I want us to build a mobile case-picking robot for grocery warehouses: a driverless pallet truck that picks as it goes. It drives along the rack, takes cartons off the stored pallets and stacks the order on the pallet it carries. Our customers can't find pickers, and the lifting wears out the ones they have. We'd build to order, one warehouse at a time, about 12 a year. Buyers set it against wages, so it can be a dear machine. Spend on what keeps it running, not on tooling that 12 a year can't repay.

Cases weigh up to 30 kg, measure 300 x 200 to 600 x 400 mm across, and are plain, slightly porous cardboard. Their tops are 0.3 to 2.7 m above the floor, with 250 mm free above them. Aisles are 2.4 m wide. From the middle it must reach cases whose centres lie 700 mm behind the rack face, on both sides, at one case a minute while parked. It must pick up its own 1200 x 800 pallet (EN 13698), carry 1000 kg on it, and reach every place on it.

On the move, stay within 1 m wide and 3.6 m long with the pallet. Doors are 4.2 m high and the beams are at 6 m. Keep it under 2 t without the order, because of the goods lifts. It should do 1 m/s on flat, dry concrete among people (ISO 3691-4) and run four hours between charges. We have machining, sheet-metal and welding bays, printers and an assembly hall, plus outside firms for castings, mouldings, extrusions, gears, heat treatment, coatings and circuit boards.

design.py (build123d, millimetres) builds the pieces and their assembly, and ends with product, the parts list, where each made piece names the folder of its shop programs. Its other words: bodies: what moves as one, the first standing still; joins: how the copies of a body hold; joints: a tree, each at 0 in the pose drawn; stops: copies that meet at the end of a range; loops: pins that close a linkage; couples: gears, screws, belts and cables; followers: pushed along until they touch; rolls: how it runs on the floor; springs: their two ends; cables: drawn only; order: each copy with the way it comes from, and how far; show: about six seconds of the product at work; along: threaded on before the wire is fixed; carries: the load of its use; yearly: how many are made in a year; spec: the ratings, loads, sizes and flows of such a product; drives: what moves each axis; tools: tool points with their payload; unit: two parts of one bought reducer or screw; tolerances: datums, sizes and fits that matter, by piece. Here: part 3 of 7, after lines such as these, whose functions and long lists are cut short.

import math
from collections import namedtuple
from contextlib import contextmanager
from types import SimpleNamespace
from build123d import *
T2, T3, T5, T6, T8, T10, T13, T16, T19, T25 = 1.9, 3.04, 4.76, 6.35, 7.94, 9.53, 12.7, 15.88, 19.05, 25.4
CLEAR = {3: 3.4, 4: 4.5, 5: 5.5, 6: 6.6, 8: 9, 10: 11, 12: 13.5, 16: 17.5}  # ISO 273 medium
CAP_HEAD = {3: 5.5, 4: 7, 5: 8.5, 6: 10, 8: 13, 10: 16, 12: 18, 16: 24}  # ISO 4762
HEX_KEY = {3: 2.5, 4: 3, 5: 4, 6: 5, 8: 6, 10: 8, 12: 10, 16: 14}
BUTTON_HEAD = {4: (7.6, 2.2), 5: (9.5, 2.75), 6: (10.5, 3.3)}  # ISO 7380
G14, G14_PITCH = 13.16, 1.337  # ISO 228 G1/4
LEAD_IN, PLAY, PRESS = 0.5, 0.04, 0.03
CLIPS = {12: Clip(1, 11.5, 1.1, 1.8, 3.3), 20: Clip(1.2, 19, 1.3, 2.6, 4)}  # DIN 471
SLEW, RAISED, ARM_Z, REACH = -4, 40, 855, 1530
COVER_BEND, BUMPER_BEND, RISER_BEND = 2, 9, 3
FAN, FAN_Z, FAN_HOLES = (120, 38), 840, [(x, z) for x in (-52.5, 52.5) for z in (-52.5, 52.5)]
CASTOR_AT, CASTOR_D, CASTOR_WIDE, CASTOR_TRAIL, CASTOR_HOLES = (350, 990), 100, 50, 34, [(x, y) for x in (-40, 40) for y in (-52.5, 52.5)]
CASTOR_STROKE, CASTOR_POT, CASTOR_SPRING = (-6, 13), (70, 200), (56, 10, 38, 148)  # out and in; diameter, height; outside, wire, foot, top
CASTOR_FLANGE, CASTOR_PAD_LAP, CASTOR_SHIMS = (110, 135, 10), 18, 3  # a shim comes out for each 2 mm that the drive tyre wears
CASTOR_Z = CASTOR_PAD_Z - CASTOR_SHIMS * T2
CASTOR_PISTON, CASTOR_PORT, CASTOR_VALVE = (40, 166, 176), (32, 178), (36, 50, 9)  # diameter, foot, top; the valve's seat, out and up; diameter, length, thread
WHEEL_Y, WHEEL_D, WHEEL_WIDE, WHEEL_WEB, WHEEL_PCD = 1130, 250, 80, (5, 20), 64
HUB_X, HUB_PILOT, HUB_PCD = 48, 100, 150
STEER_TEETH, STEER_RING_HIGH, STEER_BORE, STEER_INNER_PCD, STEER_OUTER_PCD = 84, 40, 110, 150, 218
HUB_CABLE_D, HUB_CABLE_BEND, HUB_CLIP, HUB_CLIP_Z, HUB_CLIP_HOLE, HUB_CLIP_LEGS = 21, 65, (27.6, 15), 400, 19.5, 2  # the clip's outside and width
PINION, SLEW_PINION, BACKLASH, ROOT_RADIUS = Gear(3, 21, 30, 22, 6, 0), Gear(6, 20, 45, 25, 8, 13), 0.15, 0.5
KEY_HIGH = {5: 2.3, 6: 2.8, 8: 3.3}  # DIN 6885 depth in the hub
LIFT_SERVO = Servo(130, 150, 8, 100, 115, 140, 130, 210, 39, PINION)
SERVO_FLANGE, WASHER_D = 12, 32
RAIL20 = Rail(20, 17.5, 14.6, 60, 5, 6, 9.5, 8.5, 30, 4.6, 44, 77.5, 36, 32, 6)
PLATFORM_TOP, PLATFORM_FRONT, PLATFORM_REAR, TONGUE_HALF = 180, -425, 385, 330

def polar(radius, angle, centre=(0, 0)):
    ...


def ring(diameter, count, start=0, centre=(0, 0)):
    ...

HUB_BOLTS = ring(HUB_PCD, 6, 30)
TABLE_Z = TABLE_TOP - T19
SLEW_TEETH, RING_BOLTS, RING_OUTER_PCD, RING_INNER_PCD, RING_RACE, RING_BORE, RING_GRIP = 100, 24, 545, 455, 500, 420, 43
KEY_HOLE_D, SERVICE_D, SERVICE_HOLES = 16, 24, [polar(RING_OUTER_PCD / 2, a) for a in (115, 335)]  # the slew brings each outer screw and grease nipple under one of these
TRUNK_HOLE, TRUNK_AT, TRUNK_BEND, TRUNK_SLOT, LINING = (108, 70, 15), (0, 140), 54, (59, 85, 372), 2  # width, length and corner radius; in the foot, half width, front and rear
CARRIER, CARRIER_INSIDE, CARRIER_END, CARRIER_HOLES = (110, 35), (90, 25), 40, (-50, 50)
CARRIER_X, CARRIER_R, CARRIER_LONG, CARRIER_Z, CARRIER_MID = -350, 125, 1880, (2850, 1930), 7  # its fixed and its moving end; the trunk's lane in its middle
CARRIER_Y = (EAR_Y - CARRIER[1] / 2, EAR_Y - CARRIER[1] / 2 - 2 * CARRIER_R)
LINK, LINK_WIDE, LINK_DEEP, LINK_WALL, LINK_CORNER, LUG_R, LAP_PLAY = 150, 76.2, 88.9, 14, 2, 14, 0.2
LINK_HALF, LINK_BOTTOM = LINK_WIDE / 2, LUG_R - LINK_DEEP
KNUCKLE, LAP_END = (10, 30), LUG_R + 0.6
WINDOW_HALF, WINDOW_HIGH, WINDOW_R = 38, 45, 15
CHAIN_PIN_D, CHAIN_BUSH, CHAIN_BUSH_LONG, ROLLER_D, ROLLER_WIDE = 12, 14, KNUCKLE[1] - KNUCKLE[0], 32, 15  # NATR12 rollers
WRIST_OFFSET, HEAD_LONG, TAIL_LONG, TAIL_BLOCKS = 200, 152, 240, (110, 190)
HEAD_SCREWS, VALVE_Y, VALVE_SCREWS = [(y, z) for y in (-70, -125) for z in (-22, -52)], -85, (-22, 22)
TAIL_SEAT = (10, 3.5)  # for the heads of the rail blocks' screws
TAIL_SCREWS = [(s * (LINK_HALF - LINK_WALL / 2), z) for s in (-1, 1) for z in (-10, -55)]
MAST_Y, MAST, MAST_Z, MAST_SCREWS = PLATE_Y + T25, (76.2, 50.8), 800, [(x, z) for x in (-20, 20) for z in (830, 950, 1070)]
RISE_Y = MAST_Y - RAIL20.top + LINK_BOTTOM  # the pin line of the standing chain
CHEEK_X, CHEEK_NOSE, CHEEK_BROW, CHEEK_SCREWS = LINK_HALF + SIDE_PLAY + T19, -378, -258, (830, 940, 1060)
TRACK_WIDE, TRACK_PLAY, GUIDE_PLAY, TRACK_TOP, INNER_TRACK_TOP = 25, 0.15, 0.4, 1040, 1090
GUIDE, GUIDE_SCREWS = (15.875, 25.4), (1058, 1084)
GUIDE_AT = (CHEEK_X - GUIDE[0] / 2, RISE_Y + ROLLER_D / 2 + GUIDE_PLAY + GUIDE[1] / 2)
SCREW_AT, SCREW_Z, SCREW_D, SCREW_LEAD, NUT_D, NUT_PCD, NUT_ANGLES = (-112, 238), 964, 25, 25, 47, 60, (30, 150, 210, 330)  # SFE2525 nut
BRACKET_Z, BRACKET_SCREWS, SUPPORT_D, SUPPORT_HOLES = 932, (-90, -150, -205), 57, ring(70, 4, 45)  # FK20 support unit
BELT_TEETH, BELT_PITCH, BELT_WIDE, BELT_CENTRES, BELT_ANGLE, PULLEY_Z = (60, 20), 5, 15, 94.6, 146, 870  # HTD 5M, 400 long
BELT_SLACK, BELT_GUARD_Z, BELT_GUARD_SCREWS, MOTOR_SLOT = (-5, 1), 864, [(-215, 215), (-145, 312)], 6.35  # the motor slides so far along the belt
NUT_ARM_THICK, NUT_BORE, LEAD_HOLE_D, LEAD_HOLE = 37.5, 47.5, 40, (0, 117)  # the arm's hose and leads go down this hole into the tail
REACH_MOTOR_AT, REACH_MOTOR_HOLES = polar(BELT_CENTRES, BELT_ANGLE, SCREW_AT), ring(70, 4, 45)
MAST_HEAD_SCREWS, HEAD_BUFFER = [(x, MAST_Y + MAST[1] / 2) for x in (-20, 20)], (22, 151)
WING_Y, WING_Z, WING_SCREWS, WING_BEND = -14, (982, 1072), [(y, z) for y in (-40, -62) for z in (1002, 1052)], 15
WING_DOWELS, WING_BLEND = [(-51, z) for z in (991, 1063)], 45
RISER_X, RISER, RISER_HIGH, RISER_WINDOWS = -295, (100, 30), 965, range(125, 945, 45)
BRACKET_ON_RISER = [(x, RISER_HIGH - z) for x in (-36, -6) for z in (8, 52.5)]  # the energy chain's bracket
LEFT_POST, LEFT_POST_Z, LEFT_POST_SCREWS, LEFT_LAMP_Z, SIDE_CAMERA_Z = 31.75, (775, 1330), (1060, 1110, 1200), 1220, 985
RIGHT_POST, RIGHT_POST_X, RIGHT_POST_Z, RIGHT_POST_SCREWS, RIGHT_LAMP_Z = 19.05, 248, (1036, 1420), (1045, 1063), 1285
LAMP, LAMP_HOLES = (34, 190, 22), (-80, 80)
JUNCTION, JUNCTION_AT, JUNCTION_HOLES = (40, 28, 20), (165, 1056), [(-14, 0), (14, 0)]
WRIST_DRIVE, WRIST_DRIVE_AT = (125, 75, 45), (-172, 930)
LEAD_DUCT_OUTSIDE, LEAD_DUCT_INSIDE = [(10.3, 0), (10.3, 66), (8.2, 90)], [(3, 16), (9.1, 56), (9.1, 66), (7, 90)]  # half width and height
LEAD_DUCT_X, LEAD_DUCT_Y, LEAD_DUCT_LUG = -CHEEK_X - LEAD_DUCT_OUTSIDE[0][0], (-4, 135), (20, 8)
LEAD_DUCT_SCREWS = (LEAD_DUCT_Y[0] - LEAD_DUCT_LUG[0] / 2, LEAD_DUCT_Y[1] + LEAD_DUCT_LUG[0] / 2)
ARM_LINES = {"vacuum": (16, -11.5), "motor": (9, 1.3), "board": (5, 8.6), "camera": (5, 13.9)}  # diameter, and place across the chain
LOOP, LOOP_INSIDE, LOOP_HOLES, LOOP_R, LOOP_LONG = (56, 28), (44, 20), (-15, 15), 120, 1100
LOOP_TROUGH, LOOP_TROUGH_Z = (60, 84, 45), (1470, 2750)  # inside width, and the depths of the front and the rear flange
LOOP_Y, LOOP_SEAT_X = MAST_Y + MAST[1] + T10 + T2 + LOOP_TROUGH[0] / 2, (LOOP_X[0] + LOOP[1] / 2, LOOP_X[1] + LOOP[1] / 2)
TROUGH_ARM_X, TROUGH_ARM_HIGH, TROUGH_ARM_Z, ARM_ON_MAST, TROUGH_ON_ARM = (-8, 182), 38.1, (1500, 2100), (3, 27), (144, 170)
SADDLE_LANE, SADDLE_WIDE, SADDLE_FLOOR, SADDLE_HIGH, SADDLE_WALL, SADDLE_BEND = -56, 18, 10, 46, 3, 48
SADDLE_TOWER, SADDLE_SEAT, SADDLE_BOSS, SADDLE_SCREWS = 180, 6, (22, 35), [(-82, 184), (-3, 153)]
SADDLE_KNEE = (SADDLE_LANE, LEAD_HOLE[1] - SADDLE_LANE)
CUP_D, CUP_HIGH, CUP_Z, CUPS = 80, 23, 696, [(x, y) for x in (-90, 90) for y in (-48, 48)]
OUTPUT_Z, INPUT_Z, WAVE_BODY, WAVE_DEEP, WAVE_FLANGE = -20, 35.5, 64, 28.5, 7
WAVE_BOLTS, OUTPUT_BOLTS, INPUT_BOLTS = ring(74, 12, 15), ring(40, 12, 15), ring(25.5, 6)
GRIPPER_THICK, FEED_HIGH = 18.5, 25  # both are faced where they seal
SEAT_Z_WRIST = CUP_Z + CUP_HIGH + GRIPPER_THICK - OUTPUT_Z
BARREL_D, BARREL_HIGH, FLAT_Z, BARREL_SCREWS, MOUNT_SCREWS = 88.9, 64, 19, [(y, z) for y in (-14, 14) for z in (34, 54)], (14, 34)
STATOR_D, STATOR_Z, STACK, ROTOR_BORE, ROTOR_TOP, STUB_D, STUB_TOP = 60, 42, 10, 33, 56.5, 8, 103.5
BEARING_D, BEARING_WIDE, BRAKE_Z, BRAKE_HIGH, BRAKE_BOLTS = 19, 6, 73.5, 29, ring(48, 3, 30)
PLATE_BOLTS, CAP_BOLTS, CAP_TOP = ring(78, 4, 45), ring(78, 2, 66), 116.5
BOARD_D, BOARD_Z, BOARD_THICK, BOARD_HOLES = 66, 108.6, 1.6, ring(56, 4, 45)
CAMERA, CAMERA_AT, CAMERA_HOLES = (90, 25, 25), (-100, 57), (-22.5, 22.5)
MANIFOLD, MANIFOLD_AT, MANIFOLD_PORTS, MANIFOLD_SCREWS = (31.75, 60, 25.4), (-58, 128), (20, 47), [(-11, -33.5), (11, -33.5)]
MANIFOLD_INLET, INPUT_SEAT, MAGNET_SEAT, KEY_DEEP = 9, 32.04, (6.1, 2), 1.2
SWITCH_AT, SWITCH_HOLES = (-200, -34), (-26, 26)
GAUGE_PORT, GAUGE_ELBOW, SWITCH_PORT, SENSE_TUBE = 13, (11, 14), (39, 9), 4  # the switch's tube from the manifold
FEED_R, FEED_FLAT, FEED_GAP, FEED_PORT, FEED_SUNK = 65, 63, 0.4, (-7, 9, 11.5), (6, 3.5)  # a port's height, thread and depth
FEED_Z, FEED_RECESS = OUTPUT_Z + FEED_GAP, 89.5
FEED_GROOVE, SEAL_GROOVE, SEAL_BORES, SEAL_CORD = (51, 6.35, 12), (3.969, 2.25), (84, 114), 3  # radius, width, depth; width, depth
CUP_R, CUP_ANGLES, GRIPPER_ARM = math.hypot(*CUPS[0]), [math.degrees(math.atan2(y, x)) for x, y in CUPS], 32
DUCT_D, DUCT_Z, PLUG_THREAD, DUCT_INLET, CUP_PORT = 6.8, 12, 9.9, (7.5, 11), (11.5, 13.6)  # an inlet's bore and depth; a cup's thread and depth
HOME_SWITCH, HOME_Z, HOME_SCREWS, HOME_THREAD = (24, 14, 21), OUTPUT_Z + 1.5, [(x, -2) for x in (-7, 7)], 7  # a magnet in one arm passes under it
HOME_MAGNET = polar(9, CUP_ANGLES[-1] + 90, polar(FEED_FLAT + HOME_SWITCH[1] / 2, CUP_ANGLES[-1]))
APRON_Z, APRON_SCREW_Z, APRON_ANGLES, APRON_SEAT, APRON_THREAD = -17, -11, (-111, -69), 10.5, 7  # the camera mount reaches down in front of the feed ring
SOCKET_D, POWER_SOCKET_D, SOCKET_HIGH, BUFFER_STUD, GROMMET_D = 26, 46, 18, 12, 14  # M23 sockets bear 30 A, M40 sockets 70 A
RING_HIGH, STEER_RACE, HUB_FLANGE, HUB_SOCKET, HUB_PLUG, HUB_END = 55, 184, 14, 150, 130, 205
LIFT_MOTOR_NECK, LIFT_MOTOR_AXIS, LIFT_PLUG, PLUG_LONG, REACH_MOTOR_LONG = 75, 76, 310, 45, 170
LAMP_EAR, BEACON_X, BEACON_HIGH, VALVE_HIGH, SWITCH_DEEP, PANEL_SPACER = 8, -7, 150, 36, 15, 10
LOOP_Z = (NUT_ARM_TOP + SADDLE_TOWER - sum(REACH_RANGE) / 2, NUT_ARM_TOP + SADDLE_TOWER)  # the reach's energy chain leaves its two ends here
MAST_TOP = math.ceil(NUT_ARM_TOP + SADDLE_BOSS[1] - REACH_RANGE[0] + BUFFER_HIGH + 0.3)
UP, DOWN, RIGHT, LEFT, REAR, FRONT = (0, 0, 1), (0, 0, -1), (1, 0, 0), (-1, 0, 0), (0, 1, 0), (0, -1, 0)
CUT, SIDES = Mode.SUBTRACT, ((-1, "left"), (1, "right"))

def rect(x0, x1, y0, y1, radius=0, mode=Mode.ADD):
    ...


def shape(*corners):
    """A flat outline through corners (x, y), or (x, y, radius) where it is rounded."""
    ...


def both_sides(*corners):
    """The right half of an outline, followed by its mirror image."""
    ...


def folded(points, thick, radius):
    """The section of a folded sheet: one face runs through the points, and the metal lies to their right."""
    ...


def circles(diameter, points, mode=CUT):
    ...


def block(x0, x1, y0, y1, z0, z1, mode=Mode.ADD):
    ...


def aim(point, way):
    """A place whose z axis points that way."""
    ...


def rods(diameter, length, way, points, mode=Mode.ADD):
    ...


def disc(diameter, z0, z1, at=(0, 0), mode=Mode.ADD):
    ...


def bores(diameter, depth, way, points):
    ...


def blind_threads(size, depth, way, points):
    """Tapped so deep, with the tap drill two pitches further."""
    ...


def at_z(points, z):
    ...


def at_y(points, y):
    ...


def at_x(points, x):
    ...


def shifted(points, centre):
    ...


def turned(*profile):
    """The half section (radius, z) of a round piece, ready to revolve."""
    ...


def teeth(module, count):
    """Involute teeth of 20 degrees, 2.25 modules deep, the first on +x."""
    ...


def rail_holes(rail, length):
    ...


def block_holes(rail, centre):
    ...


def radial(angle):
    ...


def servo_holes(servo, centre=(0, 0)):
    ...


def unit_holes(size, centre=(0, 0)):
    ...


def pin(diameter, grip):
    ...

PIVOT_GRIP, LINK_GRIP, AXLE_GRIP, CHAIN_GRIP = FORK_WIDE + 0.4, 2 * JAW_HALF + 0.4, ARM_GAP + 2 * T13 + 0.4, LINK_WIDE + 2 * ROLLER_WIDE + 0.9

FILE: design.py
def make_lead_duct():
    """Shields the lines from the upright and from the chain's pins; they are pressed in between its lips."""
    with BuildPart() as duct:
        extrude(Plane.XZ.offset(-LEAD_DUCT_Y[0]) * Pos(LEAD_DUCT_X, 0) * shape(*both_sides(*LEAD_DUCT_OUTSIDE, *LEAD_DUCT_INSIDE[::-1])), amount=LEAD_DUCT_Y[1] - LEAD_DUCT_Y[0], dir=REAR)
        block(-CHEEK_X - T16, -CHEEK_X, LEAD_DUCT_Y[0] - LEAD_DUCT_LUG[0], LEAD_DUCT_Y[1] + LEAD_DUCT_LUG[0], 0, LEAD_DUCT_LUG[1])
        bores(CLEAR[5], LEAD_DUCT_LUG[1], UP, [(-CHEEK_X - T16 / 2, y, 0) for y in LEAD_DUCT_SCREWS])
    return duct.part


def make_trough_arm():
    with BuildPart() as arm:
        with BuildSketch():
            rect(*TROUGH_ARM_X, -TROUGH_ARM_HIGH / 2, TROUGH_ARM_HIGH / 2)
            circles(CLEAR[6], [(x, 0) for x in ARM_ON_MAST])
            circles(5, [(x, 0) for x in TROUGH_ON_ARM])
        extrude(amount=T10)
    return arm.part


LOOP_TROUGH_SCREWS = [(x, LOOP_Y - LOOP_TROUGH[0] / 2, z) for x in TROUGH_ON_ARM for z in TROUGH_ARM_Z]


def make_reach_trough():
    """The fixed strand of the reach's energy chain stands in it."""
    wide, front, rear = LOOP_TROUGH
    with BuildPart() as trough:
        section = folded([(-front, -wide / 2), (0, -wide / 2), (0, wide / 2), (-rear, wide / 2)], T2, COVER_BEND)
        extrude(Pos(LOOP_SEAT_X[0], LOOP_Y, LOOP_TROUGH_Z[0]) * section, amount=LOOP_TROUGH_Z[1] - LOOP_TROUGH_Z[0])
        bores(CLEAR[5], T2, FRONT, LOOP_TROUGH_SCREWS)
        bores(CLEAR[4], T2, RIGHT, [(LOOP_SEAT_X[0], LOOP_Y + y, LOOP_Z[0] - CARRIER_END / 2) for y in LOOP_HOLES])
    return trough.part


def saddle_lane(wide):
    """From under the energy chain's moving end, between mast and ball nut, toward the hole in the nut arm."""
    with BuildSketch() as lane:
        with BuildLine():
            FilletPolyline((SADDLE_LANE, LOOP_Y), SADDLE_KNEE, polar(SADDLE_BEND + ARM_LINES["vacuum"][1], 135, LEAD_HOLE), radius=SADDLE_BEND)
        trace(line_width=wide)
    return lane.sketch


def make_saddle():
    """Rides on the nut arm: its tower holds the energy chain's moving end, its channel the hose and leads, and its boss meets the upper buffer."""
    left, seat, (front, rear) = SADDLE_LANE - SADDLE_WIDE / 2, LOOP_SEAT_X[1], (LOOP_Y + end * LOOP[0] / 2 for end in (-1, 1))
    with BuildPart() as saddle:
        with BuildSketch():
            add(shape((-92, 194, 8), (-92, 174, 8), (-36, 144), (HEAD_BUFFER[0], 144), (HEAD_BUFFER[0], 161), (-40, 161), (SADDLE_LANE, 194)))
            circles(CLEAR[5], SADDLE_SCREWS)
        extrude(amount=SADDLE_FLOOR)
        disc(SADDLE_BOSS[0], 0, SADDLE_BOSS[1], HEAD_BUFFER)
        extrude(saddle_lane(SADDLE_WIDE + 2 * SADDLE_WALL), amount=SADDLE_HIGH, dir=UP)
        block(left - SADDLE_WALL, seat, front, rear, 0, SADDLE_TOWER - CARRIER_END - 1)
        block(seat, seat + SADDLE_SEAT, front, rear, 0, SADDLE_TOWER)
        block(left, seat, front, rear - SADDLE_WALL, SADDLE_FLOOR, SADDLE_TOWER, CUT)
        extrude(Pos(0, 0, SADDLE_FLOOR) * saddle_lane(SADDLE_WIDE), amount=SADDLE_HIGH, dir=UP, mode=CUT)
        bores(CLEAR[4], SADDLE_SEAT, RIGHT, [(seat, LOOP_Y + y, SADDLE_TOWER - CARRIER_END / 2) for y in LOOP_HOLES])
        bores(CAP_HEAD[6] + 2, 7, UP, [(x, RISE_Y - z, 0) for x, z in TAIL_SCREWS])
    return saddle.part


def make_guide_bar():
    """Keeps the standing chain from folding when it pushes."""
    with BuildPart() as bar:
        block(-GUIDE[0] / 2, GUIDE[0] / 2, -GUIDE[1] / 2, GUIDE[1] / 2, TRACK_TOP + 0.5, MAST_TOP)
        bores(6, GUIDE[0], RIGHT, [(-GUIDE[0] / 2, 0, z) for z in GUIDE_SCREWS])
        blind_threads(6, 16, DOWN, [(0, 0, MAST_TOP)])
    return bar.part


def make_mast_head():
    with BuildPart() as head:
        with BuildSketch():
            add(shape((60, 92, 5), (60, MAST_Y + MAST[1], 10), (-74, MAST_Y + MAST[1], 7), (-74, 278, 10), (-152, 278, 10), (-152, 195, 10), (-60, 150, 10), (-60, 92, 5)))
            circles(CLEAR[8], MAST_HEAD_SCREWS)
            circles(CLEAR[6], [(side * GUIDE_AT[0], GUIDE_AT[1]) for side in (-1, 1)])
            circles(6, [HEAD_BUFFER, *shifted(SUPPORT_HOLES, SCREW_AT)])
            circles(SUPPORT_D + 0.4, [SCREW_AT])
        extrude(amount=T13)
    return head.part


NUT_SCREWS = [polar(NUT_PCD / 2, a, SCREW_AT) for a in NUT_ANGLES]
NUT_ARM_BORES = [(NUT_BORE, SCREW_AT), (LEAD_HOLE_D, LEAD_HOLE)]


def make_nut_arm():
    """Thick steel, ground on both faces, so that the rated thrust tilts the ball nut's seat by only 0.25 mrad."""
    with BuildPart() as arm:
        with BuildSketch():
            add(shape((LINK_HALF, RISE_Y - LUG_R, 3), (LINK_HALF, 162, 3), (-16, 162, 7), (-16, 180, 3), (-43, 180, 7), (-43, 275, 10), (-150, 275, 10), (-150, 185, 20), (-74, 140, 10),
                      (-74, 126, 5), (-LINK_HALF, 126, 7), (-LINK_HALF, RISE_Y - LUG_R, 3)))
            circles(CLEAR[6], [(x, RISE_Y - z) for x, z in TAIL_SCREWS])
        extrude(amount=NUT_ARM_THICK)
        for bore, at in NUT_ARM_BORES:
            with Locations((*at, NUT_ARM_THICK)):
                CounterSinkHole(bore / 2, bore / 2 + 1, counter_sink_angle=90)
        blind_threads(6, 15, DOWN, at_z(NUT_SCREWS, NUT_ARM_THICK))
        blind_threads(5, 11, DOWN, at_z(SADDLE_SCREWS, NUT_ARM_THICK))
    return arm.part


MOTOR_SLOTS = [[polar(slide, BELT_ANGLE, hole) for slide in BELT_SLACK] for hole in shifted(REACH_MOTOR_HOLES, REACH_MOTOR_AT)]


def make_reach_bracket():
    with BuildPart() as bracket:
        with BuildSketch():
            add(shape((-74, MAST_Y), (-74, 280, 15), (-140, 326, 10), (-229, 326, 8), (-229, MAST_Y)))
            circles(SUPPORT_D + 0.4, [SCREW_AT])
            circles(6, shifted(SUPPORT_HOLES, SCREW_AT))
            with Locations(polar(sum(BELT_SLACK) / 2, BELT_ANGLE, REACH_MOTOR_AT)):  # the motor slides in these to tighten the belt
                SlotCenterToCenter(BELT_SLACK[1] - BELT_SLACK[0], 50.4, BELT_ANGLE, mode=CUT)
                with Locations(*REACH_MOTOR_HOLES):
                    SlotCenterToCenter(BELT_SLACK[1] - BELT_SLACK[0], MOTOR_SLOT, BELT_ANGLE, mode=CUT)
            circles(5, BELT_GUARD_SCREWS)
        extrude(amount=T16)
        blind_threads(8, 15, REAR, [(x, MAST_Y, T16 / 2) for x in BRACKET_SCREWS])
    return bracket.part

def make_belt_guard():
    """A tray under the pulleys, open toward the carriage plate."""
    front, wall = MAST_Y + 9, 2.5
    with BuildPart() as guard:
        with BuildSketch(Plane.XY.offset(BELT_GUARD_Z)):
            add(shape((-57, front), (-57, 283, 12), (-130, 326, 12), (-229, 326, 8), (-229, front)))
        extrude(amount=BRACKET_Z - 8 - BELT_GUARD_Z)
        offset(amount=-wall, openings=[guard.faces().sort_by(Axis.Z)[-1], guard.faces().sort_by(Axis.Y)[0]])
        rods(15, BRACKET_Z - BELT_GUARD_Z, UP, at_z(BELT_GUARD_SCREWS, BELT_GUARD_Z))
        bores(CLEAR[5], BRACKET_Z - BELT_GUARD_Z, UP, at_z(BELT_GUARD_SCREWS, BELT_GUARD_Z))
    return guard.part


def wing_section(side, end):
    inner = side * (CHEEK_X + T16 + T8)
    return Pos(0, 0, WING_Z[0]) * folded([(side * end, WING_Y), (inner, WING_Y), (inner, -75)][::side], T8, WING_BEND)


def make_left_wing():
    x, z = WRIST_DRIVE_AT
    with BuildPart() as wing:
        extrude(wing_section(-1, RISER[0] / 2 - RISER_X), amount=WING_Z[1] - WING_Z[0])
        block(x - 64, x + 64, WING_Y, WING_Y + T8, z - 56, WING_Z[0])  # carries the wrist's drive
        with BuildSketch(Plane.XZ.offset(-WING_Y)), Locations((RISER_X + RISER[0] / 2 + WING_BLEND, WING_Z[1] + WING_BLEND)):  # blends into the riser
            Rectangle(WING_BLEND + 12, WING_BLEND, align=Align.MAX)
            Circle(WING_BLEND, mode=CUT)
        extrude(amount=-T8)
        bores(CLEAR[6], T8, LEFT, [(-CHEEK_X - T16, y, z) for y, z in WING_SCREWS])
        bores(6, T8, LEFT, at_x(WING_DOWELS, -CHEEK_X - T16))
        bores(5, T8, REAR, [(x, WING_Y, z) for x, z in unit_holes(WRIST_DRIVE, WRIST_DRIVE_AT)])
    return wing.part


def make_right_wing():
    with BuildPart() as wing:
        extrude(wing_section(1, RIGHT_POST_X + 10), amount=WING_Z[1] - WING_Z[0])
        extrude(Plane.XZ.offset(-WING_Y) * shape((110, WING_Z[0]), (150, RIGHT_POST_Z[0]), (300, RIGHT_POST_Z[0]), (300, WING_Z[0])), amount=T8, dir=REAR, mode=CUT)
        bores(CLEAR[6], T8, RIGHT, [(CHEEK_X + T16, y, z) for y, z in WING_SCREWS])
        bores(6, T8, RIGHT, at_x(WING_DOWELS, CHEEK_X + T16))
        bores(CLEAR[5], T8, REAR, [(RIGHT_POST_X, WING_Y, z) for z in RIGHT_POST_SCREWS])
        bores(4, T8, REAR, at_y(shifted(JUNCTION_HOLES, JUNCTION_AT), WING_Y))
    return wing.part


RISER_Y = WING_Y + T8
POST_AT = (RISER_X - RISER[0] / 2 - LEFT_POST / 2, RISER_Y + 18)


def make_riser():
    """A cable ladder; the leads are tied to its rungs."""
    half = RISER[0] / 2 - T3
    with BuildPart() as riser:
        extrude(folded([(-half, RISER[1]), (-half, T3), (half, T3), (half, RISER[1])], T3, RISER_BEND), amount=RISER_HIGH)
        with BuildSketch(Plane.XZ), Locations(*[(0, z) for z in RISER_WINDOWS]):
            RectangleRounded(70, 28, 5)
        extrude(amount=-T3, mode=CUT)
        bores(5, T3, REAR, [(x, 0, z) for x, z in BRACKET_ON_RISER])
        for side, size in ((-1, CLEAR[5]), (1, 9)):  # the lamp post's screws, and the way for their key
            bores(size, T3, (side, 0, 0), [(side * half, POST_AT[1] - RISER_Y, z - WING_Z[0]) for z in LEFT_POST_SCREWS])
    return riser.part


CARRIER_SEAT_Y = CARRIER_Y[1] - CARRIER[1] / 2


def make_carrier_bracket():
    """Reaches from the top of the riser round to the energy chain's moving end."""
    left, low, top = CARRIER_X - CARRIER[0] / 2 - 8, WING_Z[0] + RISER_HIGH - 62, CARRIER_Z[1] + CARRIER_END
    line = [(CARRIER_X + CARRIER[0] / 2 + 2, CARRIER_SEAT_Y - T3), (left, CARRIER_SEAT_Y - T3), (left, RISER_Y), (RISER_X + 3, RISER_Y)]
    with BuildPart() as bracket:
        extrude(Pos(0, 0, low) * folded(line, T3, RISER_BEND), amount=top - low)
        bores(CLEAR[5], T3, FRONT, [(RISER_X + x, RISER_Y, WING_Z[0] + z) for x, z in BRACKET_ON_RISER])
        bores(5, T3, FRONT, [(CARRIER_X + x, CARRIER_SEAT_Y, CARRIER_Z[1] + CARRIER_END / 2) for x in CARRIER_HOLES])
    return bracket.part


def make_left_lamp_post():
    half = LEFT_POST / 2
    with BuildPart() as post:
        block(-half, half, -half, half, *LEFT_POST_Z)
        blind_threads(5, 11, LEFT, [(half, 0, z) for z in LEFT_POST_SCREWS])
        blind_threads(4, 11, REAR, [(0, -half, LEFT_LAMP_Z + z) for z in LAMP_HOLES])
        bores(CLEAR[3], LEFT_POST, REAR, [(0, -half, SIDE_CAMERA_Z + z) for z in CAMERA_HOLES])
        blind_threads(6, 14, DOWN, [(BEACON_X, 0, LEFT_POST_Z[1])])
    return post.part


def make_right_lamp_post():
    with BuildPart() as post:
        block(-RIGHT_POST / 2, RIGHT_POST / 2, 0, RIGHT_POST, *RIGHT_POST_Z)
        blind_threads(5, 11, REAR, [(0, 0, z) for z in RIGHT_POST_SCREWS])
        blind_threads(4, 11, REAR, [(0, 0, RIGHT_LAMP_Z + z) for z in LAMP_HOLES])
    return post.part


# ======================================== chain arm ========================================
# A link has its rear pin on the x axis and runs toward -y. Its lugs lie at the top, and its lower corners butt on its neighbours'.
LINK_BORE = (LINK_WALL - LINK_HALF, LINK_HALF - LINK_WALL, LINK_BOTTOM + LINK_WALL, -LUG_R)


def link_tube(front, rear):
    """An extruded tube, whose top wall is as thick as the lugs."""
    x0, x1, z0, z1 = LINK_BORE
    block(-LINK_HALF, LINK_HALF, front, rear, LINK_BOTTOM, LUG_R)
    extrude(Plane.XZ.offset(-rear) * shape(*((x, z, LINK_CORNER) for x, z in ((x0, z0), (x1, z0), (x1, z1), (x0, z1)))), amount=rear - front, dir=FRONT, mode=CUT)


def link_end(y, way):
    """Rounds the lugs at a pin and opens half a window under them; way is the side on which the tube ends."""
    low, beyond = -LUG_R - WINDOW_HIGH, y + way * 20
    waste = shape((y, -LUG_R), (y - way * WINDOW_HALF, -LUG_R, WINDOW_R), (y - way * WINDOW_HALF, low, WINDOW_R), (y, low), (y, LINK_BOTTOM - 1), (beyond, LINK_BOTTOM - 1), (beyond, LUG_R + 1), (y, LUG_R + 1))
    extrude(Plane.YZ * (waste - Pos(y, 0) * Face(Wire.make_circle(LUG_R))), amount=LINK_WIDE, both=True, mode=CUT)


def inner_lugs(y):
    link_end(y, 1)
    for x0, x1 in ((-KNUCKLE[0], KNUCKLE[0]), (KNUCKLE[1], LINK_WIDE), (-LINK_WIDE, -KNUCKLE[1])):
        block(x0, x1, y - LAP_END, y + LINK, -LUG_R - 1, LINK, CUT)
    bores(CHAIN_BUSH, LINK_WIDE, RIGHT, [(-LINK_HALF, y, 0)])


def outer_lugs(y):
    link_end(y, -1)
    for side in (-1, 1):
        block(side * (KNUCKLE[0] - LAP_PLAY), side * (KNUCKLE[1] + LAP_PLAY), y - LINK, y + LAP_END, -LUG_R - 1, LINK, CUT)
    with Locations(*[aim((side * LINK_HALF, y, 0), (side, 0, 0)) for side in (-1, 1)]):  # the pin is pressed in
        CounterSinkHole((CHAIN_PIN_D - PRESS) / 2, CHAIN_PIN_D / 2 + LEAD_IN, LINK_HALF, counter_sink_angle=90)


def make_link():
    with BuildPart() as link:
        link_tube(-LINK - LUG_R, LUG_R)
        inner_lugs(0)
        outer_lugs(-LINK)
    return link.part


TAIL_SEATS = at_z([hole for y in TAIL_BLOCKS for hole in block_holes(RAIL20, (0, y))], LUG_R)


def make_tail_link():
    with BuildPart() as tail:
        link_tube(-LUG_R, TAIL_LONG)
        outer_lugs(0)
        bores(CLEAR[5], LINK_DEEP, DOWN, TAIL_SEATS)
        bores(TAIL_SEAT[0], LINK_DEEP - LINK_WALL + TAIL_SEAT[1], DOWN, TAIL_SEATS)  # for the key, and a seat for the head
        blind_threads(6, 16, FRONT, [(x, TAIL_LONG, z) for x, z in TAIL_SCREWS])
    return tail.part


def make_head_link():
    with BuildPart() as head:
        link_tube(-HEAD_LONG, LUG_R)
        inner_lugs(0)
        bores(6, LINK_WIDE, RIGHT, [(-LINK_HALF, y, z) for y, z in HEAD_SCREWS])
        blind_threads(4, 11, DOWN, [(0, VALVE_Y + y, LUG_R) for y in VALVE_SCREWS])
        bores(25, 2 * LUG_R, DOWN, [(0, VALVE_Y, LUG_R)])  # the hose
    return head.part


def make_chain_pin():
    return pin(CHAIN_PIN_D, CHAIN_GRIP)


# ======================================== wrist and gripper ========================================
BARREL_ON_PLATE = shifted(BARREL_SCREWS, (-WRIST_OFFSET, SEAT_Z_WRIST - ARM_Z))
SWITCH_SCREWS = [(SWITCH_AT[0] + y, SWITCH_AT[1]) for y in SWITCH_HOLES]


def make_wrist_side_plate():
    front = -WRIST_OFFSET - 34
    with BuildPart() as plate:
        with BuildSketch():
            add(shape((68, -52, 5), (14, -19, 10), (-16, -19, 4), (-30, 8, 10), (front, 8, 10), (front, LINK_BOTTOM + 2, 10), (40, LINK_BOTTOM + 2, 10)))
            circles(CLEAR[6], HEAD_SCREWS)
            circles(CLEAR[5], BARREL_ON_PLATE)
            circles(3, SWITCH_SCREWS)
        extrude(amount=T6)
    return plate.part


def wrist_flats(z0, z1, half=LINK_HALF):
    for side in (-1, 1):
        block(side * half, side * BARREL_D, -BARREL_D, BARREL_D, z0, z1, CUT)


BARREL_BORE = [(WAVE_BODY / 2 + LEAD_IN, 0), (WAVE_BODY / 2, LEAD_IN), (WAVE_BODY / 2, WAVE_DEEP + 0.5), (STATOR_D / 2 - 1, WAVE_DEEP + 0.5), (STATOR_D / 2 - 1, STATOR_Z),
               (STATOR_D / 2 + 0.025, STATOR_Z), (STATOR_D / 2 + 0.025, BARREL_HIGH - LEAD_IN), (STATOR_D / 2 + 0.025 + LEAD_IN, BARREL_HIGH)]
LEAD_SLOT = (14, 10)


def make_wrist_housing():
    with BuildPart() as housing:
        revolve(turned(*BARREL_BORE, (BARREL_D / 2, BARREL_HIGH), (BARREL_D / 2, 0)), Axis.Z)
        wrist_flats(FLAT_Z, BARREL_HIGH)
        block(-LEAD_SLOT[0] / 2, LEAD_SLOT[0] / 2, 0, BARREL_D, BARREL_HIGH - LEAD_SLOT[1], BARREL_HIGH, CUT)  # the motor's leads
        blind_threads(3, 11, UP, at_z(WAVE_BOLTS, 0))
        blind_threads(4, 9, DOWN, at_z(PLATE_BOLTS, BARREL_HIGH))
        blind_threads(4, 8, REAR, [(0, -BARREL_D / 2, z) for z in MOUNT_SCREWS])
        for side in (-1, 1):
            blind_threads(5, 7.5, (-side, 0, 0), [(side * LINK_HALF, y, z) for y, z in BARREL_SCREWS])
    return housing.part


STUB_K5 = STUB_D + 0.006  # k5, for the 698 bearing
ROTOR_OUTLINE = [(18, INPUT_Z - 2), (18, STATOR_Z - 2), (ROTOR_BORE / 2 - 0.015, STATOR_Z - 2), (ROTOR_BORE / 2 - 0.015, ROTOR_TOP - LEAD_IN), (ROTOR_BORE / 2 - LEAD_IN, ROTOR_TOP), (5, ROTOR_TOP),
                 (5, BARREL_HIGH), (STUB_K5 / 2, BARREL_HIGH), (STUB_K5 / 2, STUB_TOP - 0.3), (STUB_D / 2 - 0.3, STUB_TOP)]
KEY, KEY_Z, MAGNET = (2, 8), BRAKE_Z + 5, (6, 2.5)


def make_rotor_shaft():
    with BuildPart() as shaft:
        revolve(turned((0, INPUT_Z), (INPUT_SEAT / 2, INPUT_Z), (INPUT_SEAT / 2, INPUT_Z - 2), *ROTOR_OUTLINE, (0, STUB_TOP)), Axis.Z)
        bores(CLEAR[3], ROTOR_TOP, UP, at_z(INPUT_BOLTS, 0))
        bores(*MAGNET_SEAT, DOWN, [(0, 0, STUB_TOP)])
        with BuildSketch(Plane.YZ.offset(STUB_D / 2)), Locations((0, KEY_Z)):  # DIN 6885 keyway for the brake's hub
            SlotOverall(KEY[1], KEY[0], rotation=90)
        extrude(amount=-KEY_DEEP, mode=CUT)
    return shaft.part


BEARING_BORE = BEARING_D + 0.03  # F7: the 698 bearing's outer ring slides in, and is bonded with anaerobic retaining compound
BEARING_SEAT = [(BEARING_D / 2 + 0.3, 0), (BEARING_BORE / 2, 0.3), (BEARING_BORE / 2, BEARING_WIDE + 0.5), (7.5, BEARING_WIDE + 0.5)]


def make_bearing_plate():
    """Steel, since the brake's disc rubs on its top."""
    high = BRAKE_Z - BARREL_HIGH
    with BuildPart() as plate:
        revolve(turned(*BEARING_SEAT, (BEARING_SEAT[-1][0], high), (BARREL_D / 2, high), (BARREL_D / 2, 0)), Axis.Z)
        wrist_flats(0, high)
        bores(CLEAR[4], high, UP, at_z(PLATE_BOLTS, 0))
        bores(3, high, UP, at_z(BRAKE_BOLTS + CAP_BOLTS, 0))
    return plate.part


def make_wrist_cap():
    with BuildPart() as cap:
        disc(BARREL_D - 0.6, BRAKE_Z, CAP_TOP)
        chamfer(cap.edges().group_by(Axis.Z)[-1], 3)
        wrist_flats(BRAKE_Z, CAP_TOP, LINK_HALF - 0.3)
        disc(BOARD_D + 3, BRAKE_Z, CAP_TOP - 2.5, mode=CUT)
        rods(7, CAP_TOP - BOARD_Z - 1, UP, at_z(BOARD_HOLES, BOARD_Z))
        bores(2.3, 6.9, UP, at_z(BOARD_HOLES, BOARD_Z))
        bores(8, 5, UP, at_z(PLATE_BOLTS + ring(BOARD_D + 3, 4, 45), BRAKE_Z))  # over the screws of the bearing plate
        bores(CLEAR[3], CAP_TOP, UP, at_z(CAP_BOLTS, 0))
        bores(6.2, 9, DOWN, at_z(CAP_BOLTS, CAP_TOP))
        block(-9, 9, 0, BARREL_D, BRAKE_Z, BRAKE_Z + 32, CUT)  # the leads
    return cap.part


def make_wrist_board():
    with BuildPart() as board:
        with BuildSketch():
            Circle(BOARD_D / 2)
            circles(3.2, BOARD_HOLES)
        extrude(amount=BOARD_THICK)
    return board.part


MOUNT_FRONT, MOUNT_SEAT, MOUNT_FOOT = -72, -BARREL_D / 2 - 10, 6.5


def make_camera_mount():
    y, z = CAMERA_AT
    top = MANIFOLD_AT[1] - MANIFOLD[2] / 2
    with BuildPart() as mount:
        with BuildSketch(Plane.XY.offset(APRON_Z)):
            rect(-32, 32, MOUNT_FRONT, -28, 6)
        extrude(amount=z + 20 - APRON_Z)
        disc(2 * FEED_R, APRON_Z, MOUNT_FOOT, mode=CUT)
        for angle in APRON_ANGLES:
            seat = (*polar(FEED_R + APRON_SEAT, angle), APRON_SCREW_Z)
            bores(CLEAR[3], 2 * APRON_SEAT, radial(angle + 180), [seat])
            bores(6.5, 2 * APRON_SEAT, radial(angle), [seat])
        with BuildSketch(Plane.XZ.offset(-y)), Locations((0, z + 2)):  # the camera's hood
            RectangleRounded(CAMERA[0] + 8, CAMERA[2] + 12, 10)
        extrude(amount=-34)
        extrude(amount=18, to_extrude=Plane.XZ.offset(-y) * shape((-45, z + 15), (45, z + 15), (42, z + 20), (-42, z + 20)))
        with BuildSketch(Plane.XY.offset(z + 15)):  # the manifold's pedestal
            rect(-17, 17, y, MANIFOLD_AT[0] - 22, 4)
        extrude(amount=top - z - 15)
        disc(BARREL_D, -20, CAP_TOP, mode=CUT)
        bores(CLEAR[4], 40, REAR, [(0, MOUNT_FRONT, z) for z in MOUNT_SCREWS])
        bores(8, 60, FRONT, [(0, MOUNT_SEAT, z) for z in MOUNT_SCREWS])
        bores(CLEAR[3], 20, REAR, [(x, y, z) for x in CAMERA_HOLES])
        bores(6.5, 70, REAR, [(x, y + 8, z) for x in CAMERA_HOLES])
        bores(5, 12, DOWN, at_z(shifted(MANIFOLD_SCREWS, (0, MANIFOLD_AT[0])), top))
    return mount.part


def make_manifold():
    """The inlet's face lies at the origin."""
    wide, long, high = MANIFOLD
    with BuildPart() as manifold:
        block(-wide / 2, wide / 2, -long, 0, -high / 2, high / 2)
        bores(G14, wide, RIGHT, [(-wide / 2, -y, 0) for y in MANIFOLD_PORTS])
        bores(G14, MANIFOLD_INLET, FRONT, [(0, 0, 0)])
        bores(G14 - G14_PITCH, MANIFOLD_PORTS[-1], FRONT, [(0, 0, 0)])
        bores(CLEAR[4], high, UP, at_z(MANIFOLD_SCREWS, -high / 2))
        bores(5, high / 2, UP, [(0, -GAUGE_PORT, -high / 2)])  # to the vacuum switch
    return manifold.part


SEAL_RADII = [(bore + SEAL_CORD) / 2 for bore in SEAL_BORES]


def make_feed_ring():
    """Clamped under the reducer's flange; it leads the vacuum to the gripper at every angle of the wrist."""
    (z, thread, deep), grooves = FEED_PORT, [FEED_GROOVE, *((radius, *SEAL_GROOVE) for radius in SEAL_RADII)]
    with BuildPart() as feed:
        disc(2 * FEED_R, FEED_Z, FEED_Z + FEED_HIGH)
        disc(WAVE_BODY + 0.2, FEED_Z, 0, mode=CUT)
        disc(FEED_RECESS, -WAVE_FLANGE, FEED_Z + T25, mode=CUT)
        for radius, wide, high in grooves:
            revolve(turned(*((radius + x * wide / 2, FEED_Z + y * high) for x, y in ((-1, 0), (1, 0), (1, 1), (-1, 1)))), Axis.Z, mode=CUT)
        bores(CLEAR[3], T25, UP, at_z(WAVE_BOLTS, FEED_Z))
        bores(*FEED_SUNK, UP, at_z(WAVE_BOLTS, FEED_Z))
        block(-FEED_R, FEED_R, FEED_FLAT, FEED_R, FEED_Z, FEED_Z + T25, CUT)
        blind_threads(3, HOME_THREAD, FRONT, [(x, FEED_FLAT, z) for x, z in HOME_SCREWS])
        for angle in APRON_ANGLES:
            blind_threads(3, APRON_THREAD, radial(angle + 180), [(*polar(FEED_R, angle), APRON_SCREW_Z)])
        for angle in CUP_ANGLES:
            port = (*polar(FEED_FLAT, angle), z)
            with Locations(Pos(*port) * Rot(0, 0, angle)):
                Box(10, 50, 2 * T25, align=(Align.MIN, Align.CENTER, Align.CENTER), mode=CUT)
            bores(G14, thread, radial(angle + 180), [port])
            bores(G14 - G14_PITCH, deep, radial(angle + 180), [port])
    return feed.part


GRIPPER_RECESS, GRIPPER_BORE = (50, 2.5), 28
DUCT_MOUTHS = [(*polar(CUP_R + GRIPPER_ARM / 2, angle), DUCT_Z) for angle in CUP_ANGLES]
DUCT_LONG = CUP_R + GRIPPER_ARM / 2 - FEED_GROOVE[0]
DUCT_INLETS = [(*polar(FEED_GROOVE[0], angle), GRIPPER_THICK) for angle in CUP_ANGLES]


def make_gripper_plate():
    with BuildPart() as plate:
        with BuildSketch() as star:
            Circle(FEED_FLAT)
            for cup in CUPS[:2]:
                SlotCenterPoint((0, 0), cup, GRIPPER_ARM)
            fillet([v for v in star.vertices() if math.hypot(v.X, v.Y) < FEED_R and abs(v.Y) > 1], 6)
            circles(GRIPPER_BORE, [(0, 0)])
            circles(CLEAR[3], OUTPUT_BOLTS)
        extrude(amount=GRIPPER_THICK)
        bores(MAGNET_SEAT[0], MAGNET[1], DOWN, [(*HOME_MAGNET, GRIPPER_THICK)])
        bores(G14, CUP_PORT[0], UP, at_z(CUPS, 0))
        bores(G14 - G14_PITCH, CUP_PORT[1], UP, at_z(CUPS, 0))
        bores(*DUCT_INLET, DOWN, DUCT_INLETS)  # from the feed ring's groove, along each arm to its cup
        for angle, mouth in zip(CUP_ANGLES, DUCT_MOUTHS):
            bores(DUCT_D, DUCT_LONG, radial(angle + 180), [mouth])
            bores(8, PLUG_THREAD, radial(angle + 180), [mouth])
        disc(GRIPPER_RECESS[0], 0, GRIPPER_RECESS[1], mode=CUT)
    return plate.part


# ======================================== bought parts, by their outsides ========================================
def hexagon(flats, z0, z1, mode=Mode.ADD):
    extrude(Pos(0, 0, z0) * shape(*ring(flats / math.cos(math.radians(30)), 6)), amount=z1 - z0, dir=UP, mode=mode)


def slab(wide, long, radius, z0, z1, at=(0, 0), mode=Mode.ADD):
    corners = [(at[0] + x * wide / 2, at[1] + y * long / 2, radius) for x, y in ((1, 1), (-1, 1), (-1, -1), (1, -1))]
    extrude(Pos(0, 0, z0) * shape(*corners), amount=z1 - z0, dir=UP, mode=mode)


def make_cap_screw(size, length):
    with BuildPart() as screw:
        disc(CAP_HEAD[size], 0, size)
        disc(size, -length, 0)
        hexagon(HEX_KEY[size], size / 2, size, CUT)
    return screw.part


def make_button_screw(size, length):
    head, high = BUTTON_HEAD[size]
    with BuildPart() as screw:
        disc(head, 0, high)
        fillet(screw.edges().group_by(Axis.Z)[-1], 0.85 * high)
        disc(size, -length, 0)
        hexagon(HEX_KEY[size - 1], 0.4 * high, high, CUT)
    return screw.part


def make_countersunk_screw(size, length):
    with BuildPart() as screw:
        revolve(turned((0, 0), (1.12 * size, 0), (size / 2, -0.62 * size), (size / 2, -length), (0, -length)), Axis.Z)
        hexagon(HEX_KEY[10], -size / 3, 0, CUT)
    return screw.part


def make_tapping_screw(size, length, head, high):
    with BuildPart() as screw:
        disc(head, 0, high)
        fillet(screw.edges().group_by(Axis.Z)[-1], high / 2)
        disc(size, -length, 0)
    return screw.part


def make_sleeve(bore, outside, z0, z1):
    """A bush, spacer, washer, insert or bearing ring; without a bore, a dowel or a magnet."""
    with BuildPart() as sleeve:
        disc(outside, z0, z1)
        if bore:
            disc(bore, z0, z1, mode=CUT)
    return sleeve.part


def make_set_screw(size, length):
    with BuildPart() as screw:
        disc(size, -length, 0)
        hexagon(size / 2, -size / 2, 0, CUT)
    return screw.part


def make_circlip(shaft):
    clip = CLIPS[shaft]
    r = clip.groove / 2
    with BuildPart() as circlip:
        with BuildSketch():
            circles(2 * r + 1.6 * clip.wide, [(0, 0.2 * clip.wide)], Mode.ADD)
            rect(-1.5 * clip.lug, 1.5 * clip.lug, -0.6 * r, -r - clip.lug)
            Circle(r + clip.lug, mode=Mode.INTERSECT)
            Circle(r, mode=CUT)
            rect(-clip.lug / 2, clip.lug / 2, 0, -shaft, mode=CUT)
        extrude(amount=clip.thick)
    return circlip.part


def make_buffer(diameter, high, thread, stud_long):
    with BuildPart() as buffer:
        disc(diameter, 0, high)
        fillet(buffer.edges().group_by(Axis.Z)[-1], 3)
        disc(thread, -stud_long, 0)
    return buffer.part


def make_hole_plug():
    with BuildPart() as cap:
        disc(SERVICE_D + 4, 0, 1.2)
        disc(SERVICE_D + PRESS, -9, 0)
        disc(SERVICE_D - 3, -9, 0, mode=CUT)
    return cap.part


def make_carrier_end():
    """The energy chain's end bracket; its back lies on z = 0, and the leads pass along y."""
    (wide, deep), (inside, room) = CARRIER, CARRIER_INSIDE
    with BuildPart() as end:
        block(-wide / 2, wide / 2, -CARRIER_END / 2, CARRIER_END / 2, 0, deep)
        block(-inside / 2, inside / 2, -CARRIER_END, CARRIER_END, (deep - room) / 2, (deep + room) / 2, CUT)
        bores(CLEAR[5], deep, UP, [(x, 0, 0) for x in CARRIER_HOLES])
    return end.part


def make_reach_carrier_end():
    """The same for the reach's energy chain, with two threads in its floor."""
    (wide, deep), (inside, room) = LOOP, LOOP_INSIDE
    with BuildPart() as end:
        block(-wide / 2, wide / 2, -CARRIER_END / 2, CARRIER_END / 2, 0, deep)
        block(-inside / 2, inside / 2, -CARRIER_END, CARRIER_END, (deep - room) / 2, (deep + room) / 2, CUT)
        bores(4, deep / 2, UP, [(x, 0, 0) for x in LOOP_HOLES])
    return end.part


def make_grommet():
    """Pushed up through the roof, until its lip springs out above it."""
    r, bore = GROMMET_D / 2, 4.1
    with BuildPart() as grommet:
        revolve(turned((bore, -2), (r + 1.5, -2), (r + 1.5, 0), (r, 0), (r, T3), (r + 0.8, T3), (r - 0.5, T3 + 3), (bore, T3 + 3)), Axis.Z)
    return grommet.part


def make_long_grommet(hole):
    """Pushed down through a thick plate, until its small lip springs out below."""
    r = hole / 2
    with BuildPart() as grommet:
        revolve(turned((r - LINING, -2), (r, -2), (r + 0.8, 0), (r, 0), (r, T19), (r + 3, T19), (r + 3, T19 + 2), (r - LINING, T19 + 2)), Axis.Z)
    return grommet.part


def make_lining(hole, thick):
    """A rubber edge protector, pushed down into a hole until its small lip springs out below."""
    with BuildPart() as lining:
        for grow, z0, z1, mode in ((3, thick, thick + 2, Mode.ADD), (0, 0, thick, Mode.ADD), (0.8, -2, 0, Mode.ADD), (-LINING, -2, thick + 2, CUT)):
            slab(hole[0] + 2 * grow, hole[1] + 2 * grow, hole[2] + grow, z0, z1, mode=mode)
    return lining.part


def make_cable_clip():
    outside, wide = HUB_CLIP
    with BuildPart() as clip:
        block(0, HUB_CLIP_HOLE + wide / 2, -wide / 2, wide / 2, 0, HUB_CLIP_LEGS)
        rods(outside, wide, REAR, [(0, -wide / 2, outside / 2)])
        bores(HUB_CABLE_D, wide, REAR, [(0, -wide / 2, outside / 2)])
        bores(CLEAR[6], HUB_CLIP_LEGS, UP, [(HUB_CLIP_HOLE, 0, 0)])
    return clip.part


def make_o_ring(bore):
    with BuildPart() as seal:
        Torus((bore + SEAL_CORD) / 2, SEAL_CORD / 2)
    return seal.part


def make_fan():
    side, deep = FAN
    with BuildPart() as fan:
        slab(side, side, 6, 0, deep)
        disc(side - 4, 0, deep, mode=CUT)
        disc(50, 0, deep - 2)
        with PolarLocations(side / 2 - 19, 4, 45):  # the motor's struts
            Box(38, 5, 4, align=(Align.CENTER, Align.CENTER, Align.MIN))
        for wire in range(28, 110, 16):  # its finger guard
            revolve(turned((wire / 2, deep), (wire / 2 + 1.6, deep), (wire / 2 + 1.6, deep + 1.6), (wire / 2, deep + 1.6)), Axis.Z)
        with Locations((0, 0, deep + 0.8)), PolarLocations(0, 2, 45, 180):
            Box(150, 3, 1.6)
        bores(4, 10, UP, at_z(FAN_HOLES, 0))
    return fan.part


def rail_section(rail, play=0):
    wide, waist, high = rail.wide / 2 + play, rail.waist / 2 + play, rail.high
    return Plane.XZ * shape(*both_sides((wide, 0), (wide, 0.25 * high), (waist, 0.4 * high), (waist, 0.6 * high), (wide, 0.75 * high), (wide, high + play)))


def make_rail(rail, length):
    holes = [(0, y) for y in rail_holes(rail, length)]
    with BuildPart() as bar:
        extrude(rail_section(rail), amount=length / 2, both=True)
        bores(rail.hole, rail.high, UP, at_z(holes, 0))
        bores(rail.head, rail.sink, DOWN, at_z(holes, rail.high))
    return bar.part


def make_rail_block(rail):
    half = rail.block / 2
    with BuildPart() as runner:
        block(-half, half, -0.36 * rail.long, 0.36 * rail.long, rail.gap, rail.top)
        block(1 - half, half - 1, -rail.long / 2, rail.long / 2, rail.gap, rail.top - 1)  # end caps with wipers
        extrude(rail_section(rail, 0.04), amount=rail.long, both=True, mode=CUT)
        bores(rail.screw, rail.deep, DOWN, at_z(block_holes(rail, (0, 0)), rail.top))
    return runner.part


def gearbox(servo):
    """The flange's face lies on z = 0, and the shaft points down."""
    slab(servo.flange, servo.flange, 8, 0, SERVO_FLANGE)
    disc(servo.pilot, -3, 0)
    disc(servo.gear_d, SERVO_FLANGE, servo.gear_long)
    bores(CLEAR[servo.screw], SERVO_FLANGE, UP, at_z(servo_holes(servo), 0))
    disc(servo.pinion.bore + 8.1, -3, 30, mode=CUT)


def make_gear_motor(servo):
    top = servo.gear_long + servo.long
    with BuildPart() as case:
        gearbox(servo)
        slab(servo.frame, servo.frame, 10, servo.gear_long, top - 30)
        disc(servo.frame - 6, top - 30, top)  # the encoder's cover
        disc(SOCKET_D, top, top + SOCKET_HIGH)  # one M23 socket for power, brake and encoder
    return case.part


def make_lift_motor():
    servo, half = LIFT_SERVO, LIFT_SERVO.frame / 2 - 2
    with BuildPart() as case:
        gearbox(servo)
        rods(80, LIFT_MOTOR_NECK, RIGHT, [(0, 0, LIFT_MOTOR_AXIS)])
        extrude(Plane.YZ.offset(LIFT_MOTOR_NECK) * shape(*[(x * half, LIFT_MOTOR_AXIS + y * half, 18) for x, y in ((1, 1), (-1, 1), (-1, -1), (1, -1))]), amount=servo.long - 30, dir=RIGHT)
        rods(100, servo.long, RIGHT, [(LIFT_MOTOR_NECK, 0, LIFT_MOTOR_AXIS)])
        rods(POWER_SOCKET_D, LIFT_PLUG + 20, RIGHT, [(0, 0, LIFT_MOTOR_AXIS)])
        rods(POWER_SOCKET_D - 8, PLUG_LONG, FRONT, [(LIFT_PLUG, 0, LIFT_MOTOR_AXIS)])  # its angled plug points at the mast
        disc(servo.pinion.bore + 8.1, -3, 30, mode=CUT)
    return case.part


def shaft_end(servo):
    return 0.5 - servo.reach - servo.pinion.wide + servo.pinion.sunk


def make_gear_motor_shaft(servo):
    gear, end = servo.pinion, shaft_end(servo)
    with BuildPart() as shaft:
        disc(gear.bore + 8, -servo.reach, 29.95)
        disc(gear.bore - 0.02, end, -servo.reach)
        block(0, gear.bore / 2 + KEY_HIGH[gear.key] - 0.3, 0.01 - gear.key / 2, gear.key / 2 - 0.01, end + 2, -servo.reach - 2)  # its DIN 6885 key
        bores(8, 19, UP, [(0, 0, end)])
    return shaft.part


def race(diameter, z0, z1, play=0):
    """The outside of an inner ring, with a ridge where its balls run."""
    r, z = diameter / 2 + play, (z0 + z1) / 2
    return [(r, z0), (r, z - 6), (r + 6, z), (r, z + 6), (r, z1)]


def make_slewing_ring_outer():
    with BuildPart() as outer:
        extrude(teeth(SLEW_PINION.module, SLEW_TEETH), amount=SLEW_PINION.wide)
        disc(580, 0, RING_HIGH)
        revolve(turned((0, -4), *race(RING_RACE, -4, RING_HIGH + 4, 0.07), (0, RING_HIGH + 4)), Axis.Z, mode=CUT)
        bores(CLEAR[12], RING_HIGH, UP, at_z(ring(RING_OUTER_PCD, RING_BOLTS), 0))
        bores(20, RING_HIGH, UP, at_z(ring(RING_OUTER_PCD, RING_BOLTS), RING_GRIP))
        nipples = at_z(ring(RING_OUTER_PCD, 4, 180 / RING_BOLTS), RING_GRIP)  # the raceway's grease nipples, sunk between the screws
        bores(18, RING_HIGH, UP, nipples)
        rods(6.5, 10, UP, nipples)
    return outer.part


def make_slewing_ring_inner():
    top, profile = TABLE_Z - PLATFORM_TOP, race(RING_RACE, 4, RING_HIGH - 4)[:-1]
    with BuildPart() as inner:
        revolve(turned((RING_BORE / 2, 4), *profile, (RING_RACE / 2, top), (RING_BORE / 2, top)), Axis.Z)
        bores(12, 24, DOWN, at_z(ring(RING_INNER_PCD, RING_BOLTS), top))
    return inner.part


def make_steering_ring_outer():
    with BuildPart() as outer:
        extrude(Pos(0, 0, -STEER_RING_HIGH) * teeth(PINION.module, STEER_TEETH), amount=STEER_RING_HIGH - 3)
        revolve(turned((0, -STEER_RING_HIGH), *race(STEER_RACE, -STEER_RING_HIGH, 0, 0.07), (0, 0)), Axis.Z, mode=CUT)
        bores(10, 18, UP, at_z(ring(STEER_OUTER_PCD, 8, 22.5), -STEER_RING_HIGH))
    return outer.part


def make_steering_ring_inner():
    low = 3 - STEER_RING_HIGH
    with BuildPart() as inner:
        revolve(turned((STEER_BORE / 2, low), *race(STEER_RACE, low, -3)[:-1], (STEER_RACE / 2, 0), (STEER_BORE / 2, 0)), Axis.Z)
        bores(10, 18, DOWN, at_z(ring(STEER_INNER_PCD, 8, 22.5), 0))
    return inner.part

def make_hub_motor():
    """Along z from the wheel's middle."""
    face = HUB_X + T19
    with BuildPart() as case:
        disc(HUB_PILOT, WHEEL_WIDE / 2 + 2, face)
        disc(175, face, face + HUB_FLANGE)
        disc(128, face, HUB_END - 25)
        disc(100, face, HUB_END)  # brake and encoder
        rods(POWER_SOCKET_D, HUB_PLUG + 20, RIGHT, [(0, 0, HUB_SOCKET)])
        rods(POWER_SOCKET_D - 8, PLUG_LONG, REAR, [(HUB_PLUG, 0, HUB_SOCKET)])  # its angled plug points upward
        bores(CLEAR[10], HUB_FLANGE, UP, at_z(HUB_BOLTS, face))
        disc(60.1, 0, face + 20, mode=CUT)
    return case.part


def make_hub_motor_output():
    with BuildPart() as output:
        disc(40, WHEEL_WEB[0] + 3, WHEEL_WEB[1])
        disc(90, WHEEL_WEB[1], WHEEL_WIDE / 2 + 1.95)
        disc(60, WHEEL_WEB[1], HUB_X + T19 + 19.95)
        bores(10, 18, UP, at_z(ring(WHEEL_PCD, 6), WHEEL_WEB[1]))
    return output.part


def make_drive_wheel():
    r, half, (near, far) = WHEEL_D / 2, WHEEL_WIDE / 2, WHEEL_WEB
    with BuildPart() as wheel:
        revolve(turned((20.02, near), (95, near, 6), (95, -half), (r, -half, 8), (r, half, 8), (95, half), (95, far, 6), (20.02, far)), Axis.Z)
        bores(CLEAR[10], far, UP, at_z(ring(WHEEL_PCD, 6), 0))
    return wheel.part


def make_roller(bore, diameter, wide):
    with BuildPart() as roller:
        disc(diameter, -wide / 2, wide / 2)
        chamfer(roller.edges().filter_by(GeomType.CIRCLE), diameter / 50)
        disc(bore, -wide / 2, wide / 2, mode=CUT)
    return roller.part


CASTOR_AXLE, CASTOR_CROWN = (CASTOR_TRAIL, CASTOR_D / 2 - CASTOR_Z), -6 - CASTOR_STROKE[1]


def make_castor_top():
    """The plunger's head stops on the floor of the pot, and its pin under the lid; the damper's cylinder stands on the lid."""
    (pot, high), (spring, _, foot, top), (bore, low, upper), (out, up) = CASTOR_POT, CASTOR_SPRING, CASTOR_PISTON, CASTOR_PORT
    with BuildPart() as plate:
        slab(*CASTOR_FLANGE, -5, 0)
        disc(pot, 0, high)
        chamfer(plate.edges().group_by(Axis.Z)[-1], 2)
        disc(40.1, -5, foot, mode=CUT)
        disc(spring + 4, foot - 8 + CASTOR_STROKE[0], top, mode=CUT)
        disc(16.1, top, low, mode=CUT)
        disc(bore + 0.1, low + CASTOR_STROKE[0] - 2, upper + CASTOR_STROKE[1] + 2, mode=CUT)
        block(-pot / 2, pot / 2, out, pot, up - CASTOR_VALVE[0] / 2 - 2, high, CUT)
        bores(16, CASTOR_VALVE[2] + 1, FRONT, [(0, out, up)])
        bores(CLEAR[10], 5, DOWN, at_z(CASTOR_HOLES, 0))
    return plate.part


def make_castor_valve():
    coil, long, thread = CASTOR_VALVE
    with BuildPart() as valve:
        disc(16, -thread, long)
        hexagon(22, 0, 8)
        disc(coil, 10, long - 4)
    return valve.part


def make_castor_plunger():
    spring, wire, foot, top = CASTOR_SPRING
    with BuildPart() as plunger:
        disc(16, CASTOR_CROWN - 7, CASTOR_PISTON[1])
        disc(*CASTOR_PISTON)
        disc(40, CASTOR_CROWN, foot)
        disc(spring + 2, foot - 8, foot)
        disc(spring - 2 * wire - 4, foot, top - CASTOR_STROKE[1])
    return plunger.part


def make_castor_fork():
    (y, z), gap, crown = CASTOR_AXLE, CASTOR_WIDE / 2 + 3, CASTOR_CROWN - 0.05
    with BuildPart() as fork:
        extrude(Plane.YZ * shape((-30, crown), (32, crown, 6), (y + 14, z - 12, 10), (y - 12, z - 12, 10), (-30, crown - 14, 6)), amount=gap + 3.5, both=True)
        block(-gap, gap, -CASTOR_D, CASTOR_D, -CASTOR_Z, crown - 5, CUT)
        disc(16.1, crown - 8, 0, mode=CUT)
        rods(12, 2 * gap + 7, RIGHT, [(-gap - 3.5, y, z)])
    return fork.part


def make_castor_wheel():
    with BuildPart() as wheel:
        side = CASTOR_WIDE / 2
        half = [(CASTOR_D / 2, side, 6), (36, side), (34, 10), (18, 10), (16, side + 2.9), (6.03, side + 2.9)]
        revolve(turned(*half, *((r, -z, *rest) for r, z, *rest in half[::-1])), Axis.Z)
    return wheel.part
